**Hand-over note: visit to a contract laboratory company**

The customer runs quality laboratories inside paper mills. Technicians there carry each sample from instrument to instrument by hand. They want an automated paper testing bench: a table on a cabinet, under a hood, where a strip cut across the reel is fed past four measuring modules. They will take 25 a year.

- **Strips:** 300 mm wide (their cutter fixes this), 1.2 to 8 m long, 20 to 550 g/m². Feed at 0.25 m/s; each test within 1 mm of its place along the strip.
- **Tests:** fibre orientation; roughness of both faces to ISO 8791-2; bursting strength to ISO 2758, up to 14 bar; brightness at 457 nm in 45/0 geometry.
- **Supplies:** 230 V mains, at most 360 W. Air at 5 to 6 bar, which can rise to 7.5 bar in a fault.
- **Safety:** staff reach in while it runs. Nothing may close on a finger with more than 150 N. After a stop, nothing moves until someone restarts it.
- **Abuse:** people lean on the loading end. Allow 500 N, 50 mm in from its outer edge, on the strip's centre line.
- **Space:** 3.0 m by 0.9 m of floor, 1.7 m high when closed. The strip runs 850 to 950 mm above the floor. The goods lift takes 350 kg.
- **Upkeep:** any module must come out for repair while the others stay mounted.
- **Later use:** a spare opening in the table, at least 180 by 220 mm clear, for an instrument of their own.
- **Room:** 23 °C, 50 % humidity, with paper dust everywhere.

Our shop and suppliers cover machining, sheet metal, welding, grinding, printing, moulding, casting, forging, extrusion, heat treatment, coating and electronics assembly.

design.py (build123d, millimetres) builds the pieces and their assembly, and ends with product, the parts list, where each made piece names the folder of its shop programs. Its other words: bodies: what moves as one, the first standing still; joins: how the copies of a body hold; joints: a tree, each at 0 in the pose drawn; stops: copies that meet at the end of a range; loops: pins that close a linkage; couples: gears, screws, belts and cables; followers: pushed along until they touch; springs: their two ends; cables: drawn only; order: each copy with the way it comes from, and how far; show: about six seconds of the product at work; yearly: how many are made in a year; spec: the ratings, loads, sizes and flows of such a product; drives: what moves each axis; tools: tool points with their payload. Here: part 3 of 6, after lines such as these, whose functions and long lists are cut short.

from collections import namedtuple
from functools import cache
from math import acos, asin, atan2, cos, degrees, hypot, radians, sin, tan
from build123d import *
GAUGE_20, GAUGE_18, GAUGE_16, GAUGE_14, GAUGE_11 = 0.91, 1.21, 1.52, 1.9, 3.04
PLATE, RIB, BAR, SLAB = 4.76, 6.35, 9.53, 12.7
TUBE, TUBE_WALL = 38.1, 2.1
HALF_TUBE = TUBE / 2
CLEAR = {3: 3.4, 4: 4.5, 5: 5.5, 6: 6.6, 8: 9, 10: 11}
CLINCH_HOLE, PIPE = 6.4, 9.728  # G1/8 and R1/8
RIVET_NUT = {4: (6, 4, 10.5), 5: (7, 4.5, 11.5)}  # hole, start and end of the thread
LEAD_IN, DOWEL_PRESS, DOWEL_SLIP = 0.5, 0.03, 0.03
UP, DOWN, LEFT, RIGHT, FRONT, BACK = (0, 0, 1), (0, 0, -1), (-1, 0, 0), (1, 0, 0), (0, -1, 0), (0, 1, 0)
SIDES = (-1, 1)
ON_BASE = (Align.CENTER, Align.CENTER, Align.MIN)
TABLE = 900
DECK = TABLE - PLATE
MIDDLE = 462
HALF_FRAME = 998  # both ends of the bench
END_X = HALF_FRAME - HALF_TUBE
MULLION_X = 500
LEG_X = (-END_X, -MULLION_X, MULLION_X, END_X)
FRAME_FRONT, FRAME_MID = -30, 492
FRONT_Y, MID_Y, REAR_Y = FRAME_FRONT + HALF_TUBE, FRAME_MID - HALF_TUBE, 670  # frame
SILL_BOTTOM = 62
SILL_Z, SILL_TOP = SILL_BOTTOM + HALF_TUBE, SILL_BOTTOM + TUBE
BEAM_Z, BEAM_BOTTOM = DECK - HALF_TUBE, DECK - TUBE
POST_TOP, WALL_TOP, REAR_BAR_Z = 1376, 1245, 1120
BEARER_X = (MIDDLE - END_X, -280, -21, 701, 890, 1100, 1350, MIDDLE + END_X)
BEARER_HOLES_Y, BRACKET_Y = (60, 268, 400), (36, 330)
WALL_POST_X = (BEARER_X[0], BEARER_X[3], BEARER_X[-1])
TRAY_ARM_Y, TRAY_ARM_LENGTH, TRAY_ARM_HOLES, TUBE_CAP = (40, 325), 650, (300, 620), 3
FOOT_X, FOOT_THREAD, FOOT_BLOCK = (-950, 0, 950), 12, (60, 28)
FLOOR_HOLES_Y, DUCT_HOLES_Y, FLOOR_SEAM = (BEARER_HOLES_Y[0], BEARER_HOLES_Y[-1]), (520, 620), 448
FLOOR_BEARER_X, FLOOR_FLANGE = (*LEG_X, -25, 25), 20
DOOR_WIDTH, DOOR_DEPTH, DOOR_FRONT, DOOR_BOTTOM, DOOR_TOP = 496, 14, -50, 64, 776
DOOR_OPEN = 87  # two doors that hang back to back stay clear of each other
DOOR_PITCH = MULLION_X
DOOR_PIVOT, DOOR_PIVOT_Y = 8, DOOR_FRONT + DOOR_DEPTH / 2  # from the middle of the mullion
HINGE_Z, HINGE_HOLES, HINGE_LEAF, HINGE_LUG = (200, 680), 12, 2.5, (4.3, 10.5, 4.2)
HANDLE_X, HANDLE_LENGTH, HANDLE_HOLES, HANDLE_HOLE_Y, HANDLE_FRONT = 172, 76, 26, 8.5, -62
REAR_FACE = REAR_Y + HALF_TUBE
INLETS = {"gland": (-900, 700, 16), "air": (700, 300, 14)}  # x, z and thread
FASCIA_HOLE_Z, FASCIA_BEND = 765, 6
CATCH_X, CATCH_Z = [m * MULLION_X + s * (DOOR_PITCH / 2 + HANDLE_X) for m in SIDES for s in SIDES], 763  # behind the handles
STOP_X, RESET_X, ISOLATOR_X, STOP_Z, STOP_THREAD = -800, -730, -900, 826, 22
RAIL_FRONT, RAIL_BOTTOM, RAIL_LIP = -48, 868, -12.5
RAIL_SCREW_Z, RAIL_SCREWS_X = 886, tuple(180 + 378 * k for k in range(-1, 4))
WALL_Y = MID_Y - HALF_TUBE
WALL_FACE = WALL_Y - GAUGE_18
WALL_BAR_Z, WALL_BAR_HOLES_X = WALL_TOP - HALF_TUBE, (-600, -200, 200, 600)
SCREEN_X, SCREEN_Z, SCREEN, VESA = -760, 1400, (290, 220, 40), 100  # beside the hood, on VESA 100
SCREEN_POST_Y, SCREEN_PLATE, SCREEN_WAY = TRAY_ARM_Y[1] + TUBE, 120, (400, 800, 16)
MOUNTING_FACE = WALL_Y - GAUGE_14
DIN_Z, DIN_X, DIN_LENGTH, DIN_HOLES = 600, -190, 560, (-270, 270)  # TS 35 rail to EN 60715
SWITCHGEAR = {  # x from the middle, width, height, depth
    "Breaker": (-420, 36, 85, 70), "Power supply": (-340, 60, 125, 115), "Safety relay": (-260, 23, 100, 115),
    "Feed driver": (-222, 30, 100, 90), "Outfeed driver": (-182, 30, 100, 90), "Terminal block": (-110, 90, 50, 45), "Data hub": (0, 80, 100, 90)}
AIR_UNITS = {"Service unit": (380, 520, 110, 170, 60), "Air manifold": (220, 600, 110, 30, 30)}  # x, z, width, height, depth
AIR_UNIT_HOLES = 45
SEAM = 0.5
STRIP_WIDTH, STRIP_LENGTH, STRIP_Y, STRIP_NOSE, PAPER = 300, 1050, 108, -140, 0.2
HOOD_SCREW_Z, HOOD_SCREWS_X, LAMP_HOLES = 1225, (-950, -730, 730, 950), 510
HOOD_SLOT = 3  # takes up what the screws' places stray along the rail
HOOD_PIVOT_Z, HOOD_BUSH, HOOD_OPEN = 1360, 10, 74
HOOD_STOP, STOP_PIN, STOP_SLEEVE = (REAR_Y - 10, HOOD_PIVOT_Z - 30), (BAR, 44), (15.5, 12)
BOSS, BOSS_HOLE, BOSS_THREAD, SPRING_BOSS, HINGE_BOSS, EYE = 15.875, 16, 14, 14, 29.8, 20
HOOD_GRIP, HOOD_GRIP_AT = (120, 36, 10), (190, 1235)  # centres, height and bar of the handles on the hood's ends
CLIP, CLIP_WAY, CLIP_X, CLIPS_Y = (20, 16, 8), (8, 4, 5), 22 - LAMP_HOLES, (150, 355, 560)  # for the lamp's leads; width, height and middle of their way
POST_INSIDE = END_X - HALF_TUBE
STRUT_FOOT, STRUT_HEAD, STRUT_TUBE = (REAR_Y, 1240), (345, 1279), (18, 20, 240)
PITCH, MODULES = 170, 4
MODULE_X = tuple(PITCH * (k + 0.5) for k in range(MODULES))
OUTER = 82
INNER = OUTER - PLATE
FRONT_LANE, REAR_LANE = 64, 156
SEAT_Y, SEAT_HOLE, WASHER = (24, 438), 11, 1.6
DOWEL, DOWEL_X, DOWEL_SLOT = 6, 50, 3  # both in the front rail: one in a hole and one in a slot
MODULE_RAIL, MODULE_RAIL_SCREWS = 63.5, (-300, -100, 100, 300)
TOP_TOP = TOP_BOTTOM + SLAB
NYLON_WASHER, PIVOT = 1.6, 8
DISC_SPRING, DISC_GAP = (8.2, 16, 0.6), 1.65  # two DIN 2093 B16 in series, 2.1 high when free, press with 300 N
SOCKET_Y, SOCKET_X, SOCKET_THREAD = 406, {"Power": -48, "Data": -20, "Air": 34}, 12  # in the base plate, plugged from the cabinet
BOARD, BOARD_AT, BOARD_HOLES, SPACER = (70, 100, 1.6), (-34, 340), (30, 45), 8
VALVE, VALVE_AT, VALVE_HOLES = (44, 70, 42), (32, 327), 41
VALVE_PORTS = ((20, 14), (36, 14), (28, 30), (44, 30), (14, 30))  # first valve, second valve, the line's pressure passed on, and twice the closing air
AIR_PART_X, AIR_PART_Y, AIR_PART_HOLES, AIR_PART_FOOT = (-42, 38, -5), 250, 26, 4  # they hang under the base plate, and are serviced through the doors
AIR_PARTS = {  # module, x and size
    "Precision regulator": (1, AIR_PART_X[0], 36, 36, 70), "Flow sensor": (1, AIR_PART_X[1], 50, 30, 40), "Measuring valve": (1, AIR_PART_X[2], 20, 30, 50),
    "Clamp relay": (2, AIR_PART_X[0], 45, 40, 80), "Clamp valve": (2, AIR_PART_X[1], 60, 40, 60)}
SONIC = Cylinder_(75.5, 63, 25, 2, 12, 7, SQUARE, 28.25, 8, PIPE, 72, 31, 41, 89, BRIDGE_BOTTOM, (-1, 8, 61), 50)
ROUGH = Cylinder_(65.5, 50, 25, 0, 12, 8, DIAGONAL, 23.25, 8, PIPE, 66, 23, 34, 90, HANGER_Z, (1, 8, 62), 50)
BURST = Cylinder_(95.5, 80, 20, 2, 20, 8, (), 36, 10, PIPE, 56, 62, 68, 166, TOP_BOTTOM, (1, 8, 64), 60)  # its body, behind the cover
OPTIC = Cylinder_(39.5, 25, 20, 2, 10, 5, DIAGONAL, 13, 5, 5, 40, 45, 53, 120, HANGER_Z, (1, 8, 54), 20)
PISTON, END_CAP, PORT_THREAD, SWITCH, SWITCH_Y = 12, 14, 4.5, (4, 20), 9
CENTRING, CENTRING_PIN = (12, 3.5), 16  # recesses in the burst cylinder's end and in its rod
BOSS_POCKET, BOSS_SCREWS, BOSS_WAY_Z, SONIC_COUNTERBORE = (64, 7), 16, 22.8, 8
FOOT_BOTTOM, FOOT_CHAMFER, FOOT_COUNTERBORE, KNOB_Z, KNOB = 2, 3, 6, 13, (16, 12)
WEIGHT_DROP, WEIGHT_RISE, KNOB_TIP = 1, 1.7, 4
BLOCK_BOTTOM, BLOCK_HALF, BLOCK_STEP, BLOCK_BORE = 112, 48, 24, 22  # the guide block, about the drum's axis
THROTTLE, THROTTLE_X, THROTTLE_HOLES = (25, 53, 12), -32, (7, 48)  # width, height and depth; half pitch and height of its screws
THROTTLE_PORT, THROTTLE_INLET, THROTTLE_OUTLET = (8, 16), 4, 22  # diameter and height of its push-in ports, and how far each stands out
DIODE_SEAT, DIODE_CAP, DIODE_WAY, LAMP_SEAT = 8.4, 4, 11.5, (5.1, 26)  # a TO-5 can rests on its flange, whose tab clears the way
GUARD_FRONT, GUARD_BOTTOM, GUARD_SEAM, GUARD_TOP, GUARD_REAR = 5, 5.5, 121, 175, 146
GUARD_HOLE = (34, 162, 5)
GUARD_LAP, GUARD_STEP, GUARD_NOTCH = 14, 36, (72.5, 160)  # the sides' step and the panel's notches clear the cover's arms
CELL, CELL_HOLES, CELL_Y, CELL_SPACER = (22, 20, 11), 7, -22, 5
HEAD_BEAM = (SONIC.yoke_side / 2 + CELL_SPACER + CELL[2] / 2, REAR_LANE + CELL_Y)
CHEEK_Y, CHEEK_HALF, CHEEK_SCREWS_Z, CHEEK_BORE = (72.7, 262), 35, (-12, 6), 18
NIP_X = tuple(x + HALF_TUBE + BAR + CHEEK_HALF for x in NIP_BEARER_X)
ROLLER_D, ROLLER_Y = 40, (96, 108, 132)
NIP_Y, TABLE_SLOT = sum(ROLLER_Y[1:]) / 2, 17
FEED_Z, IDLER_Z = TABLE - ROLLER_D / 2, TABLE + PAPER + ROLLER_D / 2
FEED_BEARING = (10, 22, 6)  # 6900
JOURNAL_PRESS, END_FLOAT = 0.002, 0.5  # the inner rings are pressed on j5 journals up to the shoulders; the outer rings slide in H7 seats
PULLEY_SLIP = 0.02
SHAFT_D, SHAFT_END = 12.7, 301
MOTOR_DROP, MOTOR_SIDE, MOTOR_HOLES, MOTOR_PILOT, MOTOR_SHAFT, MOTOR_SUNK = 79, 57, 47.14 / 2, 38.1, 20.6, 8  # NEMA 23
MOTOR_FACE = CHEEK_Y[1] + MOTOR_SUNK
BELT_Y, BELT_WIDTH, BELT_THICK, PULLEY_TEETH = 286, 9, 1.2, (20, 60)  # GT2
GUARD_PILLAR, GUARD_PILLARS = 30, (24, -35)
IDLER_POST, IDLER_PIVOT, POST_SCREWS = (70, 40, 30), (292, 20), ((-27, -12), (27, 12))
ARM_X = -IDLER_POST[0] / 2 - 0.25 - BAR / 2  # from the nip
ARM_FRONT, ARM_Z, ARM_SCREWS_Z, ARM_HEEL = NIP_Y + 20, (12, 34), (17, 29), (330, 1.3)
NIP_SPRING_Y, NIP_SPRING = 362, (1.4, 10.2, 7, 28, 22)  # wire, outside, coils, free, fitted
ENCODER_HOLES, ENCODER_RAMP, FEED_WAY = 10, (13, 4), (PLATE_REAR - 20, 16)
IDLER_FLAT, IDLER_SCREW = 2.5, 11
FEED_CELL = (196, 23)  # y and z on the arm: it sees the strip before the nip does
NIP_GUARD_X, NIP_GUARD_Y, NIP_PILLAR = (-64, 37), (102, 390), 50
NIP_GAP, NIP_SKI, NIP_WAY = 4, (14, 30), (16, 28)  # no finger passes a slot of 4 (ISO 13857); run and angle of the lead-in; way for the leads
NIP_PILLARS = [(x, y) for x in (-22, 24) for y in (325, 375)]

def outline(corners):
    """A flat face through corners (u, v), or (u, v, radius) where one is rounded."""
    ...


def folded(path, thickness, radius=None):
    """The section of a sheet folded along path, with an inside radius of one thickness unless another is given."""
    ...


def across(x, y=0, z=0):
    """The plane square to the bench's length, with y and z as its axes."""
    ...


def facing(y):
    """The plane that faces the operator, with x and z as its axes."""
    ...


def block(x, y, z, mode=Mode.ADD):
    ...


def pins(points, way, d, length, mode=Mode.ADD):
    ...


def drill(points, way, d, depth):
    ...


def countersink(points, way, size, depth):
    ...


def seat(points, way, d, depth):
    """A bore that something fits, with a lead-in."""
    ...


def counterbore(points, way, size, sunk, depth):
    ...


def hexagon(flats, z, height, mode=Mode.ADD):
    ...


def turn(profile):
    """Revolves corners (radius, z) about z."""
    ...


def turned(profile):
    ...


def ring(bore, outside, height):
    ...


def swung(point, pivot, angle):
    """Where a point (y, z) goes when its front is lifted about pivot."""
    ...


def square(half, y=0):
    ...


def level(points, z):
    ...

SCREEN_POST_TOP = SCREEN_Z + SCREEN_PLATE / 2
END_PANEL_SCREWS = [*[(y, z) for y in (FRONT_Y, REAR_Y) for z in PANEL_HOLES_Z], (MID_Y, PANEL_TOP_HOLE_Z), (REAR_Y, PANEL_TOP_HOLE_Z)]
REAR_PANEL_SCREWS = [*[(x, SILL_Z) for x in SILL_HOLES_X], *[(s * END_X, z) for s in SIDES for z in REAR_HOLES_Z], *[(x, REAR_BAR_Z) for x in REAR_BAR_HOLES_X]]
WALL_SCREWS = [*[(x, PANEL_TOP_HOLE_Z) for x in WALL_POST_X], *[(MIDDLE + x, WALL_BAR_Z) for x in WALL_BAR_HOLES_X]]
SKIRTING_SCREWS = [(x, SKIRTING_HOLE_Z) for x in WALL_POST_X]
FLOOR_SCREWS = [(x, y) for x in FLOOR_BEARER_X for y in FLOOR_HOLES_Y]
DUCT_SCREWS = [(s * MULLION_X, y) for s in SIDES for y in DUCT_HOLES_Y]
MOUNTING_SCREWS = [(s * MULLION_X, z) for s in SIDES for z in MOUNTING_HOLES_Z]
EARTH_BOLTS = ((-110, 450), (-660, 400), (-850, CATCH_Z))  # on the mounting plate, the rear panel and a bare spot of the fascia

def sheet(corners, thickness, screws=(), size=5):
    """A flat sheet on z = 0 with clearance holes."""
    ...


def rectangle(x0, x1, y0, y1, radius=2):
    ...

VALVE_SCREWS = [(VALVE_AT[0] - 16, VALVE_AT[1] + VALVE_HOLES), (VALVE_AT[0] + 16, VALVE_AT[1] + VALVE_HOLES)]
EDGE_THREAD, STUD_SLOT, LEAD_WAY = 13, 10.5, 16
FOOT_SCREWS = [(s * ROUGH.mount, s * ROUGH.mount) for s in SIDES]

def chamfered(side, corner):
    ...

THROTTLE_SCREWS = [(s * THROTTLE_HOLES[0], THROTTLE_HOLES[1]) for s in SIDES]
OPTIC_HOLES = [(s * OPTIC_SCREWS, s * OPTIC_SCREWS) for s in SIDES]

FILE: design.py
def make_guard_panel():
    """Laps over the guard's front, and closes the module from side plate to side plate, in line with the cover's lip."""
    half, (neck, shoulder) = INNER - SEAM, GUARD_NOTCH
    right = [(half, GUARD_SEAM, 1), (half, shoulder, 1), (neck, shoulder, 1), (neck, GUARD_TOP, 1)]
    with BuildPart() as part:
        sheet(right + [(-x, z, radius) for x, z, radius in reversed(right)], GAUGE_18)
        drill([(*GUARD_HOLE[:2], 0)], UP, GUARD_HOLE[2], GAUGE_18)
    return part.part


# ---- Strip feed

SHAFT_START, JOURNAL_END = CHEEK_Y[0] - FEED_BEARING[2] - 1, CHEEK_Y[1] + FEED_BEARING[2] + 1
JOURNAL_R, TAIL_R = (FEED_BEARING[0] + JOURNAL_PRESS) / 2, (FEED_BEARING[0] - PULLEY_SLIP) / 2
FEED_SHAFT = [(0, SHAFT_START), (JOURNAL_R - LEAD_IN, SHAFT_START), (JOURNAL_R, SHAFT_START + LEAD_IN), (JOURNAL_R, CHEEK_Y[0]), (SHAFT_D / 2, CHEEK_Y[0]),
              (SHAFT_D / 2, CHEEK_Y[1]), (JOURNAL_R, CHEEK_Y[1]), (JOURNAL_R, JOURNAL_END), (TAIL_R, JOURNAL_END + LEAD_IN), (TAIL_R, SHAFT_END - LEAD_IN),
              (TAIL_R - LEAD_IN, SHAFT_END), (0, SHAFT_END)]
SHAFT_FLATS = ((sum(ROLLER_Y[:2]) / 2, SHAFT_D / 2 - 1), (BELT_Y + 10, FEED_BEARING[0] / 2 - 1))  # middle, distance from the axis
FLAT_LENGTH = 8
MOTOR_SLOT = 2
MOTOR_POCKET = (MOTOR_SIDE + 1, MOTOR_SIDE + 1 + MOTOR_SLOT, 5, MOTOR_SUNK)  # length, width, corner, depth
CHEEK_TOP, CHEEK_BOTTOM = DECK - FEED_Z, -MOTOR_DROP - CHEEK_HALF
CHEEK_SCREWS = [(y, FEED_Z + z) for y in (CHEEK_Y[0] - SLAB / 2, CHEEK_Y[1] + SLAB / 2) for z in CHEEK_SCREWS_Z]
POST_POCKET, POST_COUNTERBORE = (40, 34, 4, 4), 9.5  # length, width, corner, depth
ARM_PIVOT = 6


def cheek(bottom, side):
    """The bearing seat opens toward +z; y runs up from the shaft, and the edge on one side is screwed to the bracket."""
    sheet([(-CHEEK_HALF, bottom, 3), (CHEEK_HALF, bottom, 3), (CHEEK_HALF, CHEEK_TOP), (-CHEEK_HALF, CHEEK_TOP)], SLAB)
    drill([(0, 0, SLAB)], DOWN, CHEEK_BORE, SLAB)
    seat([(0, 0, SLAB)], DOWN, FEED_BEARING[1], FEED_BEARING[2] + END_FLOAT / 2)
    drill([(side * CHEEK_HALF, z, SLAB / 2) for z in CHEEK_SCREWS_Z], (-side, 0, 0), 4, EDGE_THREAD)


def make_front_cheek():
    with BuildPart() as part:
        cheek(-20, 1)
    return part.part


def make_rear_cheek():
    with BuildPart() as part:
        cheek(CHEEK_BOTTOM, -1)
        with BuildSketch(Plane((0, -MOTOR_DROP, SLAB))):
            RectangleRounded(*MOTOR_POCKET[:3])
        extrude(amount=-MOTOR_POCKET[3], mode=Mode.SUBTRACT)
        drill([(s * GUARD_PILLARS[0], GUARD_PILLARS[1], SLAB) for s in SIDES], DOWN, 4, SLAB)
        with BuildSketch():
            with Locations((0, -MOTOR_DROP)):
                SlotCenterToCenter(MOTOR_SLOT, MOTOR_PILOT + 0.4, rotation=90)
            with Locations(square(MOTOR_HOLES, -MOTOR_DROP)):
                SlotCenterToCenter(MOTOR_SLOT, CLEAR[4], rotation=90)
        extrude(amount=SLAB, mode=Mode.SUBTRACT)
    return part.part


def make_nip_bracket():
    """Carries both cheeks on the side of a bearer; the face on z = 0 lies against it."""
    with BuildPart() as part:
        sheet(rectangle(BRACKET_Y[0] - 12, BRACKET_Y[1] + 12, BEAM_BOTTOM, DECK - SEAM, 3), BAR, [(y, BEAM_Z) for y in BRACKET_Y])
        countersink(level(CHEEK_SCREWS, 0), UP, 4, BAR)
    return part.part


def make_belt_guard():
    """Lies on its back; y runs up from the shaft, and the table plate closes its top."""
    half, depth = GAUGE_18 / 2, GUARD_PILLAR + GAUGE_18 - SEAM
    side, top, bend = CHEEK_HALF - SEAM - half, CHEEK_TOP - SEAM, 2 * GAUGE_18
    with BuildPart() as part:
        extrude(facing(top) * folded([(-side, depth), (-side, half), (side, half), (side, depth)], GAUGE_18), amount=top - CHEEK_BOTTOM - bend)
        extrude(across(0) * folded([(CHEEK_BOTTOM + half, depth), (CHEEK_BOTTOM + half, half), (top, half)], GAUGE_18), amount=side + half - bend, both=True)
        drill([(s * GUARD_PILLARS[0], GUARD_PILLARS[1], 0) for s in SIDES], UP, CLEAR[4], GAUGE_18)
    return part.part


def make_feed_shaft():
    with BuildPart() as part:
        turn(FEED_SHAFT)
        for middle, height in SHAFT_FLATS:
            block((-SHAFT_D, SHAFT_D), (height, SHAFT_D), (middle - FLAT_LENGTH / 2, middle + FLAT_LENGTH / 2), Mode.SUBTRACT)
    return part.part


def make_idler_post():
    with BuildPart() as part:
        Box(*IDLER_POST, align=ON_BASE)
        with BuildSketch():
            RectangleRounded(*POST_POCKET[:3])  # over the pulley
        extrude(amount=POST_POCKET[3], mode=Mode.SUBTRACT)
        counterbore(level(POST_SCREWS, IDLER_POST[2]), DOWN, 5, POST_COUNTERBORE, IDLER_POST[2])
        drill([(-IDLER_POST[0] / 2, 0, IDLER_PIVOT[1])], RIGHT, 5, 11)
    return part.part


def make_idler_arm():
    (low, high), (heel, lift), rest, tail = ARM_Z, ARM_HEEL, NIP_SPRING[4], NIP_SPRING_Y + 10
    with BuildPart() as part:
        sheet([(ARM_FRONT, low), (heel - 20, low, 8), (heel - 10, lift), (heel, lift), (heel + 12, rest, 8), (tail, rest), (tail, high, 3), (ARM_FRONT, high)], BAR)
        seat([(*IDLER_PIVOT, BAR)], DOWN, ARM_PIVOT + 0.03, BAR)
        drill([(ARM_FRONT, z, BAR / 2) for z in ARM_SCREWS_Z], RIGHT, 4, 9)
        drill([(NIP_SPRING_Y, rest, BAR / 2)], BACK, 4, high - rest)
        drill([(FEED_CELL[0] + s * CELL_HOLES, FEED_CELL[1], BAR) for s in SIDES], DOWN, 3, BAR)
    return part.part


def make_encoder_plate():
    """x and y from the idler's axis; the ramp on its lower edge takes a curled nose down."""
    rise, left, right, (high, low) = IDLER_Z - TABLE, ARM_X - 7, 17, ENCODER_RAMP
    with BuildPart() as part:
        sheet([(left, high - rise, 3), (-ENCODER_HOLES, low - rise, 20), (right, low - rise, 3), (right, 17, 3), (left, 17, 3)], GAUGE_11, [(ARM_X, z - rise) for z in ARM_SCREWS_Z], 4)
        drill([(0, 0, 0)], UP, 10.2, GAUGE_11)
        drill([(s * ENCODER_HOLES, 0, 0) for s in SIDES], UP, CLEAR[3], GAUGE_11)
    return part.part


def make_nip_guard():
    """Covers the idler, the roller's slot and the arm; the foot of its left wall leads the strip's nose into the slot under it."""
    half, bend, (run, angle) = GAUGE_18 / 2, 2 * GAUGE_18, NIP_SKI
    (left, right), (front, rear), top = NIP_GUARD_X, NIP_GUARD_Y, NIP_PILLAR + GAUGE_18 / 2
    toe, rise = NIP_GAP + half * cos(radians(angle)), run * tan(radians(angle))
    ends = folded([(front + half, NIP_GAP), (front + half, top), (rear - half, top), (rear - half, NIP_GAP)], GAUGE_18)
    sides = folded([(left + half + run, toe), (left + half, toe + rise), (left + half, top), (right - half, top), (right - half, NIP_GAP)], GAUGE_18)
    with BuildPart() as part:
        extrude(across(left + bend) * ends, amount=right - left - 2 * bend, dir=RIGHT)
        extrude(facing(front) * outline([(left, NIP_GAP), (left + run, NIP_GAP), (left, NIP_GAP + rise)]), amount=rear - front, dir=BACK, mode=Mode.SUBTRACT)
        extrude(facing(front + bend) * sides, amount=rear - front - 2 * bend, dir=BACK)
        with BuildSketch(facing(rear)):
            SlotOverall(2 * NIP_WAY[1], NIP_WAY[0], rotation=90)
        extrude(amount=GAUGE_18, mode=Mode.SUBTRACT)
        drill(level(NIP_PILLARS, NIP_PILLAR), UP, CLEAR[4], GAUGE_18)
    return part.part


def make_nip_spring():
    wire, outside, _, _, fitted = NIP_SPRING
    return ring(outside - 2 * wire, outside, fitted)


# ---- Bought: fasteners

KEY = {3: 2, 4: 2.5, 5: 3, 6: 4, 8: 5, 10: 8}
BUTTON_HEAD = {3: (5.7, 1.65), 4: (7.6, 2.2), 5: (9.5, 2.75)}
CAP_HEAD = {3: 5.5, 4: 7, 5: 8.5, 8: 13, 10: 16}
NUT, THIN_NUT = {3: (5.5, 2.4), 4: (7, 3.2), 5: (8, 4.7), 12: (18, 10.8)}, {6: (10, 3)}


def shank(d, length):
    return [(0, -length), (0.39 * d, -length), (d / 2, 0.11 * d - length)]

@cache
def screw(standard, d, length):
    with BuildPart() as part:
        if standard == "ISO7380":
            head, top = BUTTON_HEAD[d]
            turn([*shank(d, length), (d / 2, 0), (head / 2, 0), (head / 2, 0.15 * top), (0.45 * head, 0.4 * top), (0.2 * head, top), (0, top)])
        elif standard == "ISO4762":
            head, top = CAP_HEAD[d], d
            turn([*shank(d, length), (d / 2, 0), (head / 2, 0), (head / 2, 0.9 * d), (head / 2 - 0.1 * d, d), (0, d)])
        elif standard == "ISO10642":
            head, top = 2.24 * d, 0
            turn([*shank(d, length), (d / 2, (d - head) / 2), (head / 2, 0), (0, 0)])
        elif standard == "ISO4017":
            turn([*shank(d, length), (d / 2, 0), (0, 0)])
            hexagon(NUT[d][0], 0, 0.7 * d)
            return part.part
        else:
            top = 0
            turn([*shank(d, length), (d / 2, 0), (0, 0)])
        hexagon(d / 2 if standard == "ISO4026" else KEY[d], top - 0.4 * d, d, Mode.SUBTRACT)
    return part.part


def nut(d, flats, height):
    with BuildPart() as part:
        hexagon(flats, 0, height)
        drill([(0, 0, 0)], UP, d, height)
    return part.part


def rivet_nut(d):
    """Its head lies flush in the wall, whose face is z = 0; the bulge that setting raises behind the wall is left out"""
    hole, start, end = RIVET_NUT[d]
    return turned([(d / 2 + 0.3, 0), (d / 2 + 0.3, -start), (d / 2, -start), (d / 2, -end), (hole / 2, -end), (hole / 2, -LEAD_IN), (hole / 2 + LEAD_IN, 0)])


def shoulder_screw(d, length, thread, thread_length):
    """ISO 7379; the shoulder ends on z = 0."""
    with BuildPart() as part:
        turn([*shank(thread, thread_length), (thread / 2, 0), (d / 2 - 0.015, 0), (d / 2 - 0.015, length), (0.8 * d, length), (0.8 * d, length + 0.7 * d), (0, length + 0.7 * d)])
        hexagon(d / 2, length + 0.3 * d, d, Mode.SUBTRACT)
    return part.part


def disc_spring():
    """As fitted; its outer rim lies on z = 0."""
    (bore, outside, thickness), height = DISC_SPRING, DISC_GAP / 2
    return turned([(bore / 2, height - thickness), (outside / 2 - 0.5, 0), (outside / 2, 0), (outside / 2, thickness), (bore / 2 + 0.5, height), (bore / 2, height)])


def stepped(*steps, bore=0):
    """A round part from steps (diameter, z0, z1)."""
    return turned([(bore / 2, steps[0][1]), *[(d / 2, z) for d, z0, z1 in steps for z in (z0, z1)], (bore / 2, steps[-1][2])])


def knob(d, height, *below):
    with BuildPart() as part:
        turn([(0, below[0][1]), *[(b / 2, z) for b, z0, z1 in below for z in (z0, z1)], (d / 2, below[-1][2]), (d / 2, height, 2), (0, height)])
    return part.part


DOG_POINT = ((KNOB_TIP, -11, -8), (6, -8, 0))


def dog_knob():
    return knob(*KNOB, *DOG_POINT, (10, 0, 3))


def dog_screw():
    with BuildPart() as part:
        add(stepped(*DOG_POINT, (10, 0, 6)))
        hexagon(5, 2.7, 6, Mode.SUBTRACT)
    return part.part


# ---- Bought: cylinders and their fittings

def switch_heights(c):
    return [c.bottom + END_CAP + PISTON / 2 + lift for lift in (c.reserve, c.stroke)]


def cylinder_body(c):
    half, (face, *ports), guides = c.side / 2, c.ports, [(i * c.mount, j * c.mount, c.bottom) for i, j in c.guides]
    with BuildPart() as part:
        with BuildSketch(Plane.XY.offset(c.bottom)):
            add(outline(chamfered(c.side, FOOT_CHAMFER)))
            for angle in range(0, 360, 90) if c is ROUGH or c is BURST else (0,):
                with Locations(Rot(0, 0, angle)), Locations([(half, s * SWITCH_Y) for s in SIDES]):
                    Rectangle(2 * SWITCH[0], SWITCH[0], mode=Mode.SUBTRACT)
            for angle in range(0, 360, 90) if c is ROUGH or c is SONIC else ():
                with Locations(Rot(0, 0, angle)), Locations([(half, s * 20) for s in SIDES]):
                    Circle(3 if c is ROUGH else 1, mode=Mode.SUBTRACT)
        extrude(amount=c.top - c.bottom)
        drill([(0, 0, c.bottom + END_CAP)], UP, c.bore, PISTON + c.stroke)
        drill([(0, 0, c.bottom)], UP, c.rod + 0.06, END_CAP)
        if guides:
            drill(guides, UP, c.guide + 0.06, 22 + c.stroke)
        drill(level(square(c.mount), c.top), DOWN, c.thread, EDGE_THREAD + 1)
        drill([(0, face * half, c.bottom + z) for z in ports], (0, -face, 0), c.port, PORT_THREAD + 0.5)
        if c is SONIC:
            drill([(0, -half, c.bottom + 39)], BACK, 5, 2)
        if c is BURST:
            drill([(0, 0, c.top)], DOWN, CENTRING[0] + DOWEL_SLIP, CENTRING[1])
            drill(level(square(c.mount), c.bottom), UP, c.thread, EDGE_THREAD + 1)
    return part.part


YOKE_THREADS = {  # size, depth, places
    SONIC: (5, 10, [(0, 0), (-BOSS_SCREWS, 0), (BOSS_SCREWS, 0)]), ROUGH: (5, 11, FOOT_SCREWS), BURST: (5, 22, [(0, 0)]), OPTIC: (4, 8, OPTIC_HOLES)}
CELL_Z = (SONIC.yoke_z + SONIC.yoke_top) / 2


def rod_end(c):
    """A guided cylinder comes with its yoke; the burst cylinder's rod ends bare."""
    return c.yoke_z if c.guides else c.yoke_top


def cylinder_rod(c):
    (size, depth, places), piston = YOKE_THREADS[c], c.bottom + END_CAP + c.reserve
    with BuildPart() as part:
        pins([(0, 0, c.yoke_top)], UP, c.rod, piston - c.yoke_top)
        pins([(0, 0, piston)], UP, c.bore - 0.06, PISTON)
        if c.guides:
            extrude(Plane.XY.offset(c.yoke_z) * outline(chamfered(c.yoke_side, FOOT_CHAMFER)), amount=c.yoke_top - c.yoke_z, dir=UP)
            pins([(i * c.mount, j * c.mount, c.yoke_top) for i, j in c.guides], UP, c.guide, c.bottom + 20 - c.yoke_top)
        drill(level(places, rod_end(c)), UP, size, depth)
        if c is BURST:
            drill([(0, 0, rod_end(c))], UP, CENTRING[0] + DOWEL_SLIP, CENTRING[1])
        if c is SONIC:
            drill([(c.yoke_side / 2, CELL_Y + s * CELL_HOLES, CELL_Z) for s in SIDES], LEFT, 3, 7)
    return part.part


def puff_throttle():
    """Its back lies on z = 0, and its lower end on y = 0."""
    (width, height, depth), (d, y) = THROTTLE, THROTTLE_PORT
    with BuildPart() as part:
        sheet(rectangle(-width / 2, width / 2, 0, height, 1), depth, THROTTLE_SCREWS, 3)
        pins([(-width / 2, y, depth / 2)], LEFT, d, THROTTLE_INLET)
        pins([(width / 2, y, depth / 2)], RIGHT, d, THROTTLE_OUTLET)
    return part.part


ELBOW_Z, ELBOW_REACH, BARB_END = 9, 18, 13


def elbow(d):
    collar = d / 2 + 2.2
    with BuildPart() as part:
        turn([(1, -PORT_THREAD), (d / 2, -PORT_THREAD), (d / 2, 0), (collar, 0), (collar, 3), (4.5, 3), (4.5, 14), (2.5, 14), (2.5, 16), (0, 16), (0, ELBOW_Z), (1, ELBOW_Z)])
        pins([(2, 0, ELBOW_Z)], RIGHT, 8, ELBOW_REACH - 5)
        pins([(ELBOW_REACH - 3, 0, ELBOW_Z)], RIGHT, 9, 3)
    return part.part


def barb():
    with BuildPart() as part:
        hexagon(7, 0, 4)
        turn([(0, -4), (2.5, -4), (2.5, 0), (1.5, 0), (1.5, BARB_END - 4), (2, BARB_END - 4), (1.4, BARB_END), (0, BARB_END)])
        drill([(0, 0, -4)], UP, 2, BARB_END + 4)
    return part.part


def pressure_sensor():
    """Seals in its taper thread, with the hexagon clear of the wall."""
    with BuildPart() as part:
        pins([(0, 0, -7)], UP, PIPE, 9)
        hexagon(16, 2, 5)
        pins([(0, 0, 7)], UP, 16, 35)
    return part.part


def photodiode():
    """A TO-5 can; its flange lies on z = 0, and it looks down."""
    with BuildPart() as part:
        add(stepped((8.1, -DIODE_CAP, 0), (9.2, 0, 0.5)))
        block((4, 5.4), (-0.4, 0.4), (0, 0.5))
    return part.part


def plain(length, width, height, holes=(), d=4, depth=8):
    """A boxed unit that stands on z = 0, with holes from below."""
    with BuildPart() as part:
        with BuildSketch():
            RectangleRounded(length, width, min(length, width) / 16)
        extrude(amount=height)
        if holes:
            drill(level(holes, 0), UP, d, depth)
    return part.part


def air_part(name):
    with BuildPart() as part:
        add(plain(*AIR_PARTS[name][2:]))
        block((-8, 8), (-AIR_PART_HOLES - 5, AIR_PART_HOLES + 5), (0, AIR_PART_FOOT))
        drill([(0, s * AIR_PART_HOLES, 0) for s in SIDES], UP, CLEAR[4], AIR_PART_FOOT)
    return part.part


def silencer(d, body, height):
    return stepped((d, -4, 0), (body, 0, 4), (body - 2, 4, height))


def valve_island():
    width, length, height = VALVE
    with BuildPart() as part:
        block((-width / 2, width / 2), (-length / 2, length / 2), (0, height))
        block((-width / 2, width / 2), (length / 2, VALVE_HOLES + 5), (0, 4))
        block((-1, 1), (-length / 2, length / 2), (height - 6, height), Mode.SUBTRACT)
        pins([(x - VALVE_AT[0], -length / 2, z) for x, z in VALVE_PORTS], FRONT, 7, 3)
        drill([(x - VALVE_AT[0], y - VALVE_AT[1], 0) for x, y in VALVE_SCREWS], UP, CLEAR[4], 4)
    return part.part


def hexagon_spacer(d, flats, length):
    with BuildPart() as part:
        hexagon(flats, 0, length)
        pins([(0, 0, 0)], DOWN, d, 2 * d)
        drill([(0, 0, length)], DOWN, d, 2 * d)
    return part.part


SOCKET_NOSE, SOCKET_HEAD, PLUG_DROP, PLUG_REACH = 8, 10, 20, 26


def angle_plug():
    """Screws onto the nose of a socket, whose end lies on z = 0."""
    with BuildPart() as part:
        pins([(0, 0, SOCKET_NOSE - 1)], DOWN, 15, SOCKET_NOSE + PLUG_DROP + 6)
        pins([(0, 0, -PLUG_DROP)], FRONT, 11, PLUG_REACH)
        drill([(0, 0, 0)], UP, SOCKET_THREAD, SOCKET_NOSE)
    return part.part


def photocell():
    with BuildPart() as part:
        block((-CELL[0] / 2, CELL[0] / 2), (-5, CELL[1] - 5), (0, CELL[2]))
        drill([(s * CELL_HOLES, 0, 0) for s in SIDES], UP, CLEAR[3], CELL[2])
    return part.part


def motor_case(side, length, pilot, holes, thread, shaft, room):
    """A square stepper; its face lies on z = 0."""
    with BuildPart() as part:
        extrude(outline(chamfered(side, 4)), amount=length, dir=DOWN)
        pins([(0, 0, 0)], UP, pilot, 1.6)
        drill([(0, 0, 1.6)], DOWN, shaft + 0.06, room)
        drill(level(square(holes), 0), DOWN, thread, 9)
    return part.part


def pulley_d(teeth):
    return 2 * teeth / radians(180) - 0.5


def pulley(teeth, bore, hub, hub_side):
    """The middle of the teeth lies on z = 0."""
    d, half = pulley_d(teeth), BELT_WIDTH / 2 + 0.5
    with BuildPart() as part:
        turn([(bore / 2, -half - 1), (d / 2 + 2, -half - 1), (d / 2 + 2, -half), (d / 2, -half), (d / 2, half), (d / 2 + 2, half), (d / 2 + 2, half + 1), (bore / 2, half + 1)])
        pins([(0, 0, hub_side * (half + 1))], (0, 0, hub_side), hub, 8)
        drill([(0, 0, -20)], UP, bore, 40)
        drill([(0, 0, hub_side * 10)], BACK, 4, hub)
    return part.part


def motor_shaft():
    with BuildPart() as part:
        pins([(0, 0, -40)], UP, 6.35, 40 + MOTOR_SHAFT)
        block((-4, 4), (2.7, 4), (3, MOTOR_SHAFT), Mode.SUBTRACT)
    return part.part


def belt():
    small, large = (pulley_d(n) / 2 for n in PULLEY_TEETH)
    lean = (large - small) / MOTOR_DROP
    wide = (1 - lean ** 2) ** 0.5
    with BuildPart() as part:
        with BuildSketch():
            for more, mode in ((BELT_THICK, Mode.ADD), (0, Mode.SUBTRACT)):
                a, b = large + more, small + more
                with BuildLine():
                    ThreePointArc((a * wide, a * lean), (0, -a), (-a * wide, a * lean))
                    Line((-a * wide, a * lean), (-b * wide, MOTOR_DROP + b * lean))
                    ThreePointArc((-b * wide, MOTOR_DROP + b * lean), (0, MOTOR_DROP + b), (b * wide, MOTOR_DROP + b * lean))
                    Line((b * wide, MOTOR_DROP + b * lean), (a * wide, a * lean))
                make_face(mode=mode)
        extrude(amount=BELT_WIDTH / 2, both=True)
    return part.part


def feed_roller():
    (hub, start, end), bore = ROLLER_Y, SHAFT_D + 0.03
    with BuildPart() as part:
        turn([(bore / 2, hub), (11.5, hub), (11.5, start), (ROLLER_D / 2, start, 1), (ROLLER_D / 2, end, 1), (bore / 2, end)])
        drill([(0, 0, SHAFT_FLATS[0][0])], BACK, 4, 12)
    return part.part


def encoder():
    with BuildPart() as part:
        turn([(3.03, 2), (5, 2), (5, 0), (15, 0), (15, -30), (0, -30), (0, -20), (3.03, -20)])
        drill([(s * ENCODER_HOLES, 0, 0) for s in SIDES], DOWN, 3, 7)
    return part.part


def encoder_shaft():
    with BuildPart() as part:
        pins([(0, 0, -19.9)], UP, 6, 46)
        block((-3, 3), (IDLER_FLAT, 3), (4, 30), Mode.SUBTRACT)
    return part.part


def idler_wheel():
    with BuildPart() as part:
        add(stepped((16, -14, -8), (ROLLER_D, -8, 8), bore=6.02))
        drill([(0, 0, -IDLER_SCREW)], BACK, 3, 8)
    return part.part


# ---- Bought: cabinet and hood

def hinge_leaf():
    """The leaf on the mullion; x runs toward the door's free edge."""
    face = HALF_TUBE - DOOR_PIVOT
    with BuildPart() as part:
        pins([(0, 0, -8)], UP, 8, 16)
        block((0, face + HINGE_LEAF), (-HINGE_LEAF / 2, HINGE_LEAF / 2), (-8, 8))
        block((face, face + HINGE_LEAF), (0, 20), (-8, 8))
        block((face, face + HINGE_LEAF), (20, FRONT_Y - DOOR_PIVOT_Y + 9), (-20, 20))
        drill([(0, 0, -8)], UP, 4.1, 16)
        drill([(face, FRONT_Y - DOOR_PIVOT_Y, s * HINGE_HOLES) for s in SIDES], RIGHT, CLEAR[5], HINGE_LEAF)
    return part.part


def hinge_wing():
    """Its lug bridges both knuckles, and meets the leaf when the door is open."""
    inside, (near, far, back) = GAUGE_18 - DOOR_DEPTH / 2, HINGE_LUG
    with BuildPart() as part:
        block((-3, 60), (inside, inside + 1.5), (-30, 30))
        pins([(0, 0, -16)], UP, 4, 32)
        for s in SIDES:
            pins([(0, 0, s * 8.1)], (0, 0, s), 8, 7.9)
            block((-3, 3), (inside, 0), (s * 8.1, s * 16))
        with Locations(Rot(0, 0, DOOR_OPEN)):
            block((near, far), (HINGE_LEAF / 2, back), (-16, 16))
            for s in SIDES:
                block((0, far), (0, back), (s * 8.1, s * 16))
    return part.part


def bow_handle():
    centres, height, bar = HOOD_GRIP
    with BuildPart() as part:
        with BuildLine(Plane.XZ) as path:
            FilletPolyline((-centres / 2, 0), (-centres / 2, height), (centres / 2, height), (centres / 2, 0), radius=1.5 * bar)
        with BuildSketch():
            with Locations((-centres / 2, 0)):
                Circle(bar / 2)
        sweep(path=path.wire())
        drill([(s * centres / 2, 0, 0) for s in SIDES], UP, 5, 12)
    return part.part


def tube_cap():
    with BuildPart() as part:
        for side, radius, height in ((TUBE, 2 * TUBE_WALL, TUBE_CAP), (TUBE - 2 * TUBE_WALL + 0.04, TUBE_WALL, -12)):
            with BuildSketch():
                RectangleRounded(side, side, radius)
            extrude(amount=height)
    return part.part


STRUT_WAY = Vector(0, STRUT_HEAD[0] - STRUT_FOOT[0], STRUT_HEAD[1] - STRUT_FOOT[1])
STRUT_STROKE = (Vector(swung(STRUT_HEAD, (REAR_Y, HOOD_PIVOT_Z), HOOD_OPEN)) - Vector(STRUT_FOOT)).length - STRUT_WAY.length


def strut_tube():
    d, start, end = STRUT_TUBE
    with BuildPart() as part:
        turn([(0, 6), (4, 6), (4, start), (d / 2, start, 3), (d / 2, end), (4.05, end), (4.05, end - 10), (7.5, end - 10), (7.5, start + 5), (0, start + 5)])
        pins([(0.1 - EYE / 2, 0, 0)], RIGHT, 15, EYE - 0.2)
        drill([(-EYE / 2, 0, 0)], RIGHT, 8.1, EYE)
    return part.part


def strut_rod():
    piston = STRUT_TUBE[2] - 10 - STRUT_STROKE
    with BuildPart() as part:
        turn([(0, piston - 10), (7.45, piston - 10), (7.45, piston), (4, piston), (4, STRUT_WAY.length - 6), (0, STRUT_WAY.length - 6)])
        pins([(0.1 - EYE / 2, 0, STRUT_WAY.length)], RIGHT, 15, EYE - 0.2)
        drill([(-EYE / 2, 0, STRUT_WAY.length)], RIGHT, 8.1, EYE)
    return part.part


def lamp():
    """Both its feet are slotted."""
    with BuildPart() as part:
        block((-LAMP_HOLES - 9, LAMP_HOLES + 9), (-8, 8), (0, 2))
        block((10 - LAMP_HOLES, LAMP_HOLES - 10), (-8, 8), (2, 12))
        with BuildSketch():
            with GridLocations(2 * LAMP_HOLES, 1, 2, 1):
                SlotCenterToCenter(HOOD_SLOT, CLEAR[4])
        extrude(amount=2, mode=Mode.SUBTRACT)
    return part.part


def cable_clip():
    """Sticks on z = 0."""
    width, height, middle = CLIP_WAY
    with BuildPart() as part:
        add(plain(*CLIP))
        with Locations((0, 0, middle)):
            Box(width, CLIP[1], height, mode=Mode.SUBTRACT)
    return part.part


def din_rail():
    with BuildPart() as part:
        extrude(across(0) * folded([(-17.5, 7), (-13, 7), (-13, 0.5), (13, 0.5), (13, 7), (17.5, 7)], 1, 0.4), amount=DIN_LENGTH / 2, both=True)
        drill([(x, 0, 0) for x in DIN_HOLES], UP, CLEAR[5], 1)
    return part.part


def switchgear(name):
    _, width, height, depth = SWITCHGEAR[name]
    with BuildPart() as part:
        block((-width / 2, width / 2), (-height / 2, height / 2), (4, depth - 12))
        block((-width / 2, width / 2), (-height / 3, height / 3), (depth - 12, depth))
        block((-width / 2, width / 2), (-15.5, 15.5), (4, 7.5), Mode.SUBTRACT)
        block((-width / 2, width / 2), (-17.5, 17.5), (6.5, 7.5), Mode.SUBTRACT)
    return part.part


def service_unit():
    _, _, width, height, depth = AIR_UNITS["Service unit"]
    with BuildPart() as part:
        block((-width / 2, width / 2), (-22, 22), (0, depth))
        pins([(22, 0, depth / 2)], FRONT, 38, 0.6 * height)  # filter bowl
        pins([(22, 0, depth / 2)], BACK, 30, 0.4 * height)  # regulator knob
        pins([(22, 0, depth)], UP, 38, 18)  # gauge
        block((-45, -15), (22, 60), (15, 45))  # coil of the dump valve
        drill([(s * AIR_UNIT_HOLES, 0, 0) for s in SIDES], UP, 5, 10)
    return part.part


LOCK_WASHER, LUG = 0.8, (0.8, 20)


def ring_lug():
    thickness, reach = LUG
    with BuildPart() as part:
        pins([(0, 0, 0)], UP, 10, thickness)
        block((-2, 2), (0, 10), (0, thickness))
        pins([(0, 9, 2.2)], BACK, 4.5, reach - 9)
        drill([(0, 0, 0)], UP, 5.3, thickness)
    return part.part


def grommet(hole, wall, bore):
    """Lines a hole in a wall that lies on z = 0."""
    return stepped((hole + 2, -1.5, 0), (hole, 0, wall), (hole + 2, wall, wall + 1.5), bore=bore)


def isolator():
    with BuildPart() as part:
        block((-24, 24), (-24, 24), (-60, 0))
        pins([(0, 0, 0)], UP, STOP_THREAD, 10)
    return part.part


def isolator_handle():
    with BuildPart() as part:
        pins([(0, 0, 0)], UP, 44, 14)
        block((-5, 5), (-20, 20), (14, 30))
        drill([(0, 0, 0)], UP, STOP_THREAD, 11)
    return part.part


def gland():
    with BuildPart() as part:
        hexagon(19, 0, 3.5)
        turn([(0, -8), (8, -8), (8, 0), (7.6, 0), (7.6, 5.5), (10.6, 5.5), (10.6, 19), (7.6, 25), (0, 25)])
        drill([(0, 0, -8)], UP, 8, 33)
    return part.part


# ---- Places

def at(point, way=UP, x=None):
    """The place whose z axis points along way."""
    return Location(Plane(point, x_dir=x, z_dir=way))


def module(k, x=0, y=0, z=0):
    """A point of module k."""
    return Vector(MODULE_X[k] + x, y, TABLE + z)


def on_front(points, y, x0=MIDDLE, way=FRONT):
    return [at((x0 + x, y, z), way, RIGHT) for x, z in points]


def on_level(k, points, z, way=UP, y0=0):
    return [at(module(k, x, y0 + y, z), way) for x, y in points]


def on_sides(modules, points, out=OUTER, way=1, sides=SIDES):
    """Places on both side plates; their z points outward, or inward if way is -1."""
    return [at(module(k, s * out, y, z), (s * way, 0, 0)) for k in modules for s in sides for y, z in points]


def upright(x, y=0, z=0):
    return Location(across(x, y, z))


EVERY = range(MODULES)
HEADS = {  # module, lane, cylinder, name of its cylinder and its number
    "head 1": (0, REAR_LANE, SONIC, "Sonic", 1), "head 2 front": (1, FRONT_LANE, ROUGH, "Roughness", 1), "head 2 rear": (1, REAR_LANE, ROUGH, "Roughness", 2),
    "head 3": (2, FRONT_LANE, BURST, "Burst", 1), "head 4": (3, REAR_LANE, OPTIC, "Optic", 1)}
STATIONS = [at(module(k, y=lane)) for k, lane, *_ in HEADS.values()]
DOORS = [(MIDDLE + m * MULLION_X, s) for m in SIDES for s in SIDES]  # mullion, and the way from it to the free edge
HINGES = [at((x + s * DOOR_PIVOT, DOOR_PIVOT_Y, z), (0, 0, s), (s, 0, 0)) for x, s in DOORS for z in HINGE_Z]
HANDLE_BOLTS = [(x + s * (DOOR_PITCH / 2 + HANDLE_X) + i * HANDLE_HOLES, DOOR_FRONT + HANDLE_HOLE_Y) for x, s in DOORS for i in SIDES]
FEET = [(MIDDLE + x, y) for y in (FRONT_Y, REAR_Y) for x in FOOT_X]
ROW_X, ROW_Y = PITCH * MODULES / 2, FRONT_Y + MID_Y
STRUTS = [at((MIDDLE + s * (POST_INSIDE - SPRING_BOSS - EYE / 2), *STRUT_FOOT), STRUT_WAY, RIGHT) for s in SIDES]
FEED_AXIS, MOTOR_Z = at((0, 0, FEED_Z), BACK, RIGHT), FEED_Z - MOTOR_DROP
BEARINGS = [at((0, y, FEED_Z), BACK) for y in (CHEEK_Y[0] - FEED_BEARING[2], CHEEK_Y[1])]
PLATE_FRONT, CHEEK_REAR = ARM_FRONT - GAUGE_11, CHEEK_Y[1] + SLAB
GUARD_SCREWS = [(s * GUARD_PILLARS[0], FEED_Z + GUARD_PILLARS[1]) for s in SIDES]
ARM_AXIS, ARM_SUNK = Vector(ARM_X, IDLER_PIVOT[0], TABLE + IDLER_PIVOT[1]), degrees(asin(PAPER / (IDLER_PIVOT[0] - NIP_Y)))
NIPS = [Pos(x, 0, 0) for x in NIP_X]
ARMS = [NIPS[0], NIPS[1] * Pos(ARM_AXIS) * Rot(ARM_SUNK, 0, 0) * Pos(-ARM_AXIS)]
CELLS = [at(module(0, HEAD_BEAM[0] - CELL[2] / 2, HEAD_BEAM[1], CELL_Z), RIGHT, BACK), *[arm * at((ARM_X + BAR / 2, FEED_CELL[0], TABLE + FEED_CELL[1]), RIGHT, BACK) for arm in ARMS]]
SCREEN_BACK = SCREEN_POST_Y - HALF_TUBE - PLATE
BOSS_FACE = MIDDLE - POST_INSIDE + HINGE_BOSS
BOARD_TOP = TOP_TOP + SPACER + BOARD[2]
ARM_OUT = INNER - NYLON_WASHER
REAR_OUTSIDE = REAR_FACE + GAUGE_20
INLET_AT = {name: (MIDDLE + x, z) for name, (x, z, _) in INLETS.items()}
EARTH_SHEETS = ((MOUNTING_FACE, GAUGE_14, FRONT), (REAR_FACE, GAUGE_20, FRONT), (FRAME_FRONT, GAUGE_18, BACK))  # the lug's face, thickness, and the way it looks
EARTH_SEATS = [at((MIDDLE + x, y, z), way, RIGHT) for (x, z), (y, _, way) in zip(EARTH_BOLTS, EARTH_SHEETS)]
FRAME_EARTH = at((MIDDLE - MULLION_X + HALF_TUBE, MID_Y, HINGE_Z[0] + HINGE_HOLES), RIGHT, UP)
THROTTLE_SEAT = at(module(2, THROTTLE_X, FRONT_LANE - BURST.yoke_side / 2, BLOCK_BOTTOM), FRONT, RIGHT)
ROUGH_MOUNTS = square(ROUGH.mount, FRONT_LANE) + square(ROUGH.mount, REAR_LANE)
LOWER_PORTS, UPPER_PORTS = ([at(module(k, 0, lane + c.ports[0] * c.side / 2, c.bottom + c.ports[n]), (0, c.ports[0], 0), (c.ports[0], 0, 0)) for k, lane, c, *_ in HEADS.values()]
                            for n in (1, 2))

NIP_PLACES = {
    "Front cheek": [at((0, CHEEK_Y[0] - SLAB, FEED_Z), BACK, LEFT)],
    "Rear cheek": [at((0, CHEEK_REAR, FEED_Z), FRONT, RIGHT)],
    "Nip bracket": [upright(-CHEEK_HALF - BAR)],
    "Cheek screw": [at((-CHEEK_HALF - BAR, y, z), LEFT) for y, z in CHEEK_SCREWS],
    "Bracket screw": [at((-CHEEK_HALF, y, BEAM_Z), RIGHT) for y in BRACKET_Y],
    "Bearing outer ring": BEARINGS,
    "Bearing inner ring": BEARINGS,
    "Feed shaft": [FEED_AXIS],
    "Feed roller": [FEED_AXIS],
    "Roller pulley": [FEED_AXIS * Pos(0, 0, BELT_Y)],
    "Belt": [FEED_AXIS * Pos(0, 0, BELT_Y)],
    "Shaft set screw": [at((0, y, FEED_Z - flat - 6), DOWN) for y, flat in SHAFT_FLATS],
    "Feed motor": [at((0, MOTOR_FACE, MOTOR_Z), BACK, RIGHT)],
    "Feed motor shaft": [at((0, MOTOR_FACE, MOTOR_Z), BACK, RIGHT)],
    "Motor pulley": [at((0, BELT_Y, MOTOR_Z), BACK, RIGHT)],
    "Motor set screw": [at((0, BELT_Y - 10, MOTOR_Z - 2.7 - 5), DOWN)],
    "Motor screw": on_front(square(MOTOR_HOLES, MOTOR_Z), CHEEK_REAR, 0, BACK),
    "Guard pillar": on_front(GUARD_SCREWS, CHEEK_REAR, 0, BACK),
    "Belt guard": on_front([(0, FEED_Z)], CHEEK_REAR + GUARD_PILLAR + GAUGE_18, 0),
    "Belt guard screw": on_front(GUARD_SCREWS, CHEEK_REAR + GUARD_PILLAR + GAUGE_18, 0, BACK),
    "Idler post": [Pos(0, IDLER_PIVOT[0], TABLE)],
    "Post screw": [Pos(x, IDLER_PIVOT[0] + y, TABLE + IDLER_POST[2] - POST_COUNTERBORE) for x, y in POST_SCREWS],
    "Arm pivot": [at((-IDLER_POST[0] / 2, ARM_AXIS.Y, ARM_AXIS.Z), LEFT)],
    "Nip spring": [Pos(ARM_X, NIP_SPRING_Y, TABLE)],
    "Nip guard": [Pos(0, 0, TABLE)],
    "Nip pillar": [Pos(x, y, TABLE) for x, y in NIP_PILLARS],
    "Nip guard screw": [Pos(x, y, TABLE + NIP_PILLAR + GAUGE_18) for x, y in NIP_PILLARS]}
ARM_PLACES = {
    "Idler arm": [upright(ARM_X - BAR / 2, 0, TABLE)],
    "Encoder plate": on_front([(0, IDLER_Z)], ARM_FRONT, 0),
    "Encoder plate screw": on_front([(0, TABLE + z) for z in ARM_SCREWS_Z], PLATE_FRONT, ARM_X),
    "Encoder": on_front([(0, IDLER_Z)], ARM_FRONT, 0),
    "Encoder shaft": on_front([(0, IDLER_Z)], ARM_FRONT, 0),
    "Encoder screw": on_front([(s * ENCODER_HOLES, IDLER_Z) for s in SIDES], PLATE_FRONT, 0),
    "Idler wheel": on_front([(0, IDLER_Z)], NIP_Y, 0),
    "Idler set screw": [Pos(0, NIP_Y + IDLER_SCREW, IDLER_Z + IDLER_FLAT + 5)]}
PLACES = {
    # frame
    "Sill": [at((MIDDLE, FRONT_Y, SILL_Z)), at((MIDDLE, REAR_Y, SILL_Z), UP, LEFT)],
    "Floor bearer": [Pos(MIDDLE + x, 0, SILL_Z) for x in FLOOR_BEARER_X],
    "Foot block": [Pos(x, y, SILL_BOTTOM - SLAB) for x, y in FEET],
    "Leg": [*[Pos(MIDDLE + x, FRONT_Y, SILL_TOP) for x in LEG_X], *[Pos(MIDDLE + s * MULLION_X, MID_Y, SILL_TOP) for s in SIDES]],
    "Rear post": [Pos(MIDDLE + s * END_X, REAR_Y, SILL_TOP) for s in SIDES],
    "Beam": [Pos(MIDDLE, y, BEAM_Z) for y in (FRONT_Y, MID_Y)],
    "Table bearer": [Pos(x, 0, BEAM_Z) for x in BEARER_X],
    "Tray arm": [Pos(MIDDLE - HALF_FRAME, y, BEAM_Z) for y in TRAY_ARM_Y],
    "Screen post": [Pos(SCREEN_X, SCREEN_POST_Y, BEAM_BOTTOM)],
    "Screen plate": on_front([(0, SCREEN_Z)], SCREEN_BACK + PLATE, SCREEN_X),
    "Tube cap": [*[at((MIDDLE - HALF_FRAME - TRAY_ARM_LENGTH, y, BEAM_Z), LEFT, BACK) for y in TRAY_ARM_Y],
                 *[at((SCREEN_X, SCREEN_POST_Y, z), way, RIGHT) for z, way in ((SCREEN_POST_TOP, UP), (BEAM_BOTTOM, DOWN))]],
    "Rear link": [Pos(MIDDLE + s * END_X, REAR_Y - HALF_TUBE, BEAM_Z) for s in SIDES],
    "Wall post": [Pos(x, MID_Y, DECK) for x in WALL_POST_X],
    "Wall bar": [Pos(MIDDLE, MID_Y, WALL_BAR_Z)],
    "Rear bar": [Pos(MIDDLE, REAR_Y, REAR_BAR_Z)],
    "Spring boss": [at((MIDDLE + s * POST_INSIDE, *STRUT_FOOT), (-s, 0, 0)) for s in SIDES],
    "Hinge boss": [at((MIDDLE + s * POST_INSIDE, REAR_Y, HOOD_PIVOT_Z), (-s, 0, 0)) for s in SIDES],
    "Stop pin": [at((MIDDLE + s * POST_INSIDE, *HOOD_STOP), (-s, 0, 0)) for s in SIDES],
    "Stop sleeve": [at((MIDDLE + s * (POST_INSIDE - STOP_PIN[1] + STOP_SLEEVE[1]), *HOOD_STOP), (-s, 0, 0)) for s in SIDES],
    "Levelling foot": [Pos(x, y, 0) for x, y in FEET],

    "Foot nut": [Pos(x, y, SILL_BOTTOM - SLAB - NUT[FOOT_THREAD][1]) for x, y in FEET],
    "Module rail": [Pos(ROW_X, 0, BEAM_BOTTOM), at((ROW_X, ROW_Y, BEAM_BOTTOM), UP, LEFT)],
    "Module rail screw": [at((ROW_X + x, y, BEAM_BOTTOM - SLAB), DOWN) for y in (FRONT_Y, MID_Y) for x in MODULE_RAIL_SCREWS],
    "Dowel": [Pos(x + s * DOWEL_X, SEAT_Y[0], BEAM_BOTTOM - 12) for x in MODULE_X for s in SIDES],
    "Module shim": [Pos(x, y, BEAM_BOTTOM) for x in MODULE_X for y in SEAT_Y],
    "Module washer": [at((x, y, BEAM_BOTTOM - SLAB), DOWN) for x in MODULE_X for y in SEAT_Y],
    "Module screw": [at((x, y, BEAM_BOTTOM - SLAB - WASHER), DOWN) for x in MODULE_X for y in SEAT_Y],
    # cabinet
    "Cabinet floor": [at((MIDDLE, sum(FLOOR_HOLES_Y), SILL_TOP), UP, LEFT), Pos(MIDDLE, 0, SILL_TOP)],
    "Duct floor": [Pos(MIDDLE, 0, SILL_TOP)],
    "Floor screw": [Pos(MIDDLE + x, y, SILL_TOP + GAUGE_16) for x, y in FLOOR_SCREWS],
    "Duct screw": [Pos(MIDDLE + x, y, SILL_TOP + GAUGE_20) for x, y in DUCT_SCREWS],
    "Tray end panel": [upright(MIDDLE - HALF_FRAME - GAUGE_18)],
    "End panel": [upright(MIDDLE + HALF_FRAME)],
    "End panel screw": [at((MIDDLE + s * (HALF_FRAME + GAUGE_18), y, z), (s, 0, 0)) for s in SIDES for y, z in END_PANEL_SCREWS],
    "Rear panel": on_front([(0, 0)], REAR_OUTSIDE),
    "Rear panel screw": on_front(REAR_PANEL_SCREWS, REAR_OUTSIDE, way=BACK),
    "Rear wall": on_front([(0, 0)], WALL_Y, 0),
    "Wall screw": on_front(WALL_SCREWS, WALL_FACE, 0),
    "Skirting": on_front([(0, 0)], WALL_FACE, 0),
    "Skirting screw": on_front(SKIRTING_SCREWS, WALL_FACE - GAUGE_16, 0),
    "Fascia": [Pos(MIDDLE, 0, 0)],
    "Fascia screw": on_front([(x, FASCIA_HOLE_Z) for x in LEG_X], FRAME_FRONT - GAUGE_18),
    "Front rail": [Pos(MIDDLE, 0, 0)],
    "Front rail screw": on_front([(x, RAIL_SCREW_Z) for x in RAIL_SCREWS_X], RAIL_FRONT, 0),
    "Door": [at((x + s * DOOR_PITCH / 2, DOOR_FRONT, (DOOR_TOP + DOOR_BOTTOM) / 2), BACK, (s, 0, 0)) for x, s in DOORS],
    "Door handle": [Pos(x + s * (DOOR_PITCH / 2 + HANDLE_X), 0, DOOR_TOP) for x, s in DOORS],
    "Handle screw": [Pos(x, y, DOOR_TOP + GAUGE_16) for x, y in HANDLE_BOLTS],
    "Handle nut": [at((x, y, DOOR_TOP - GAUGE_18), DOWN, RIGHT) for x, y in HANDLE_BOLTS],
    "Hinge leaf": HINGES,
    "Hinge wing": HINGES,
    "Hinge screw": [at((x + s * (HALF_TUBE + HINGE_LEAF), FRONT_Y, z + i * HINGE_HOLES), (s, 0, 0)) for x, s in DOORS for z in HINGE_Z for i in SIDES],
    "Door catch": on_front([(x, CATCH_Z) for x in CATCH_X], FRAME_FRONT - GAUGE_18),
    "Catch nut": on_front([(x, CATCH_Z) for x in CATCH_X], FRAME_FRONT, way=BACK),
    # electrics and air
    "Mounting plate": on_front([(0, 0)], WALL_Y),
    "Mounting screw": on_front(MOUNTING_SCREWS, MOUNTING_FACE),
    "Top-hat rail": on_front([(DIN_X, DIN_Z)], MOUNTING_FACE),
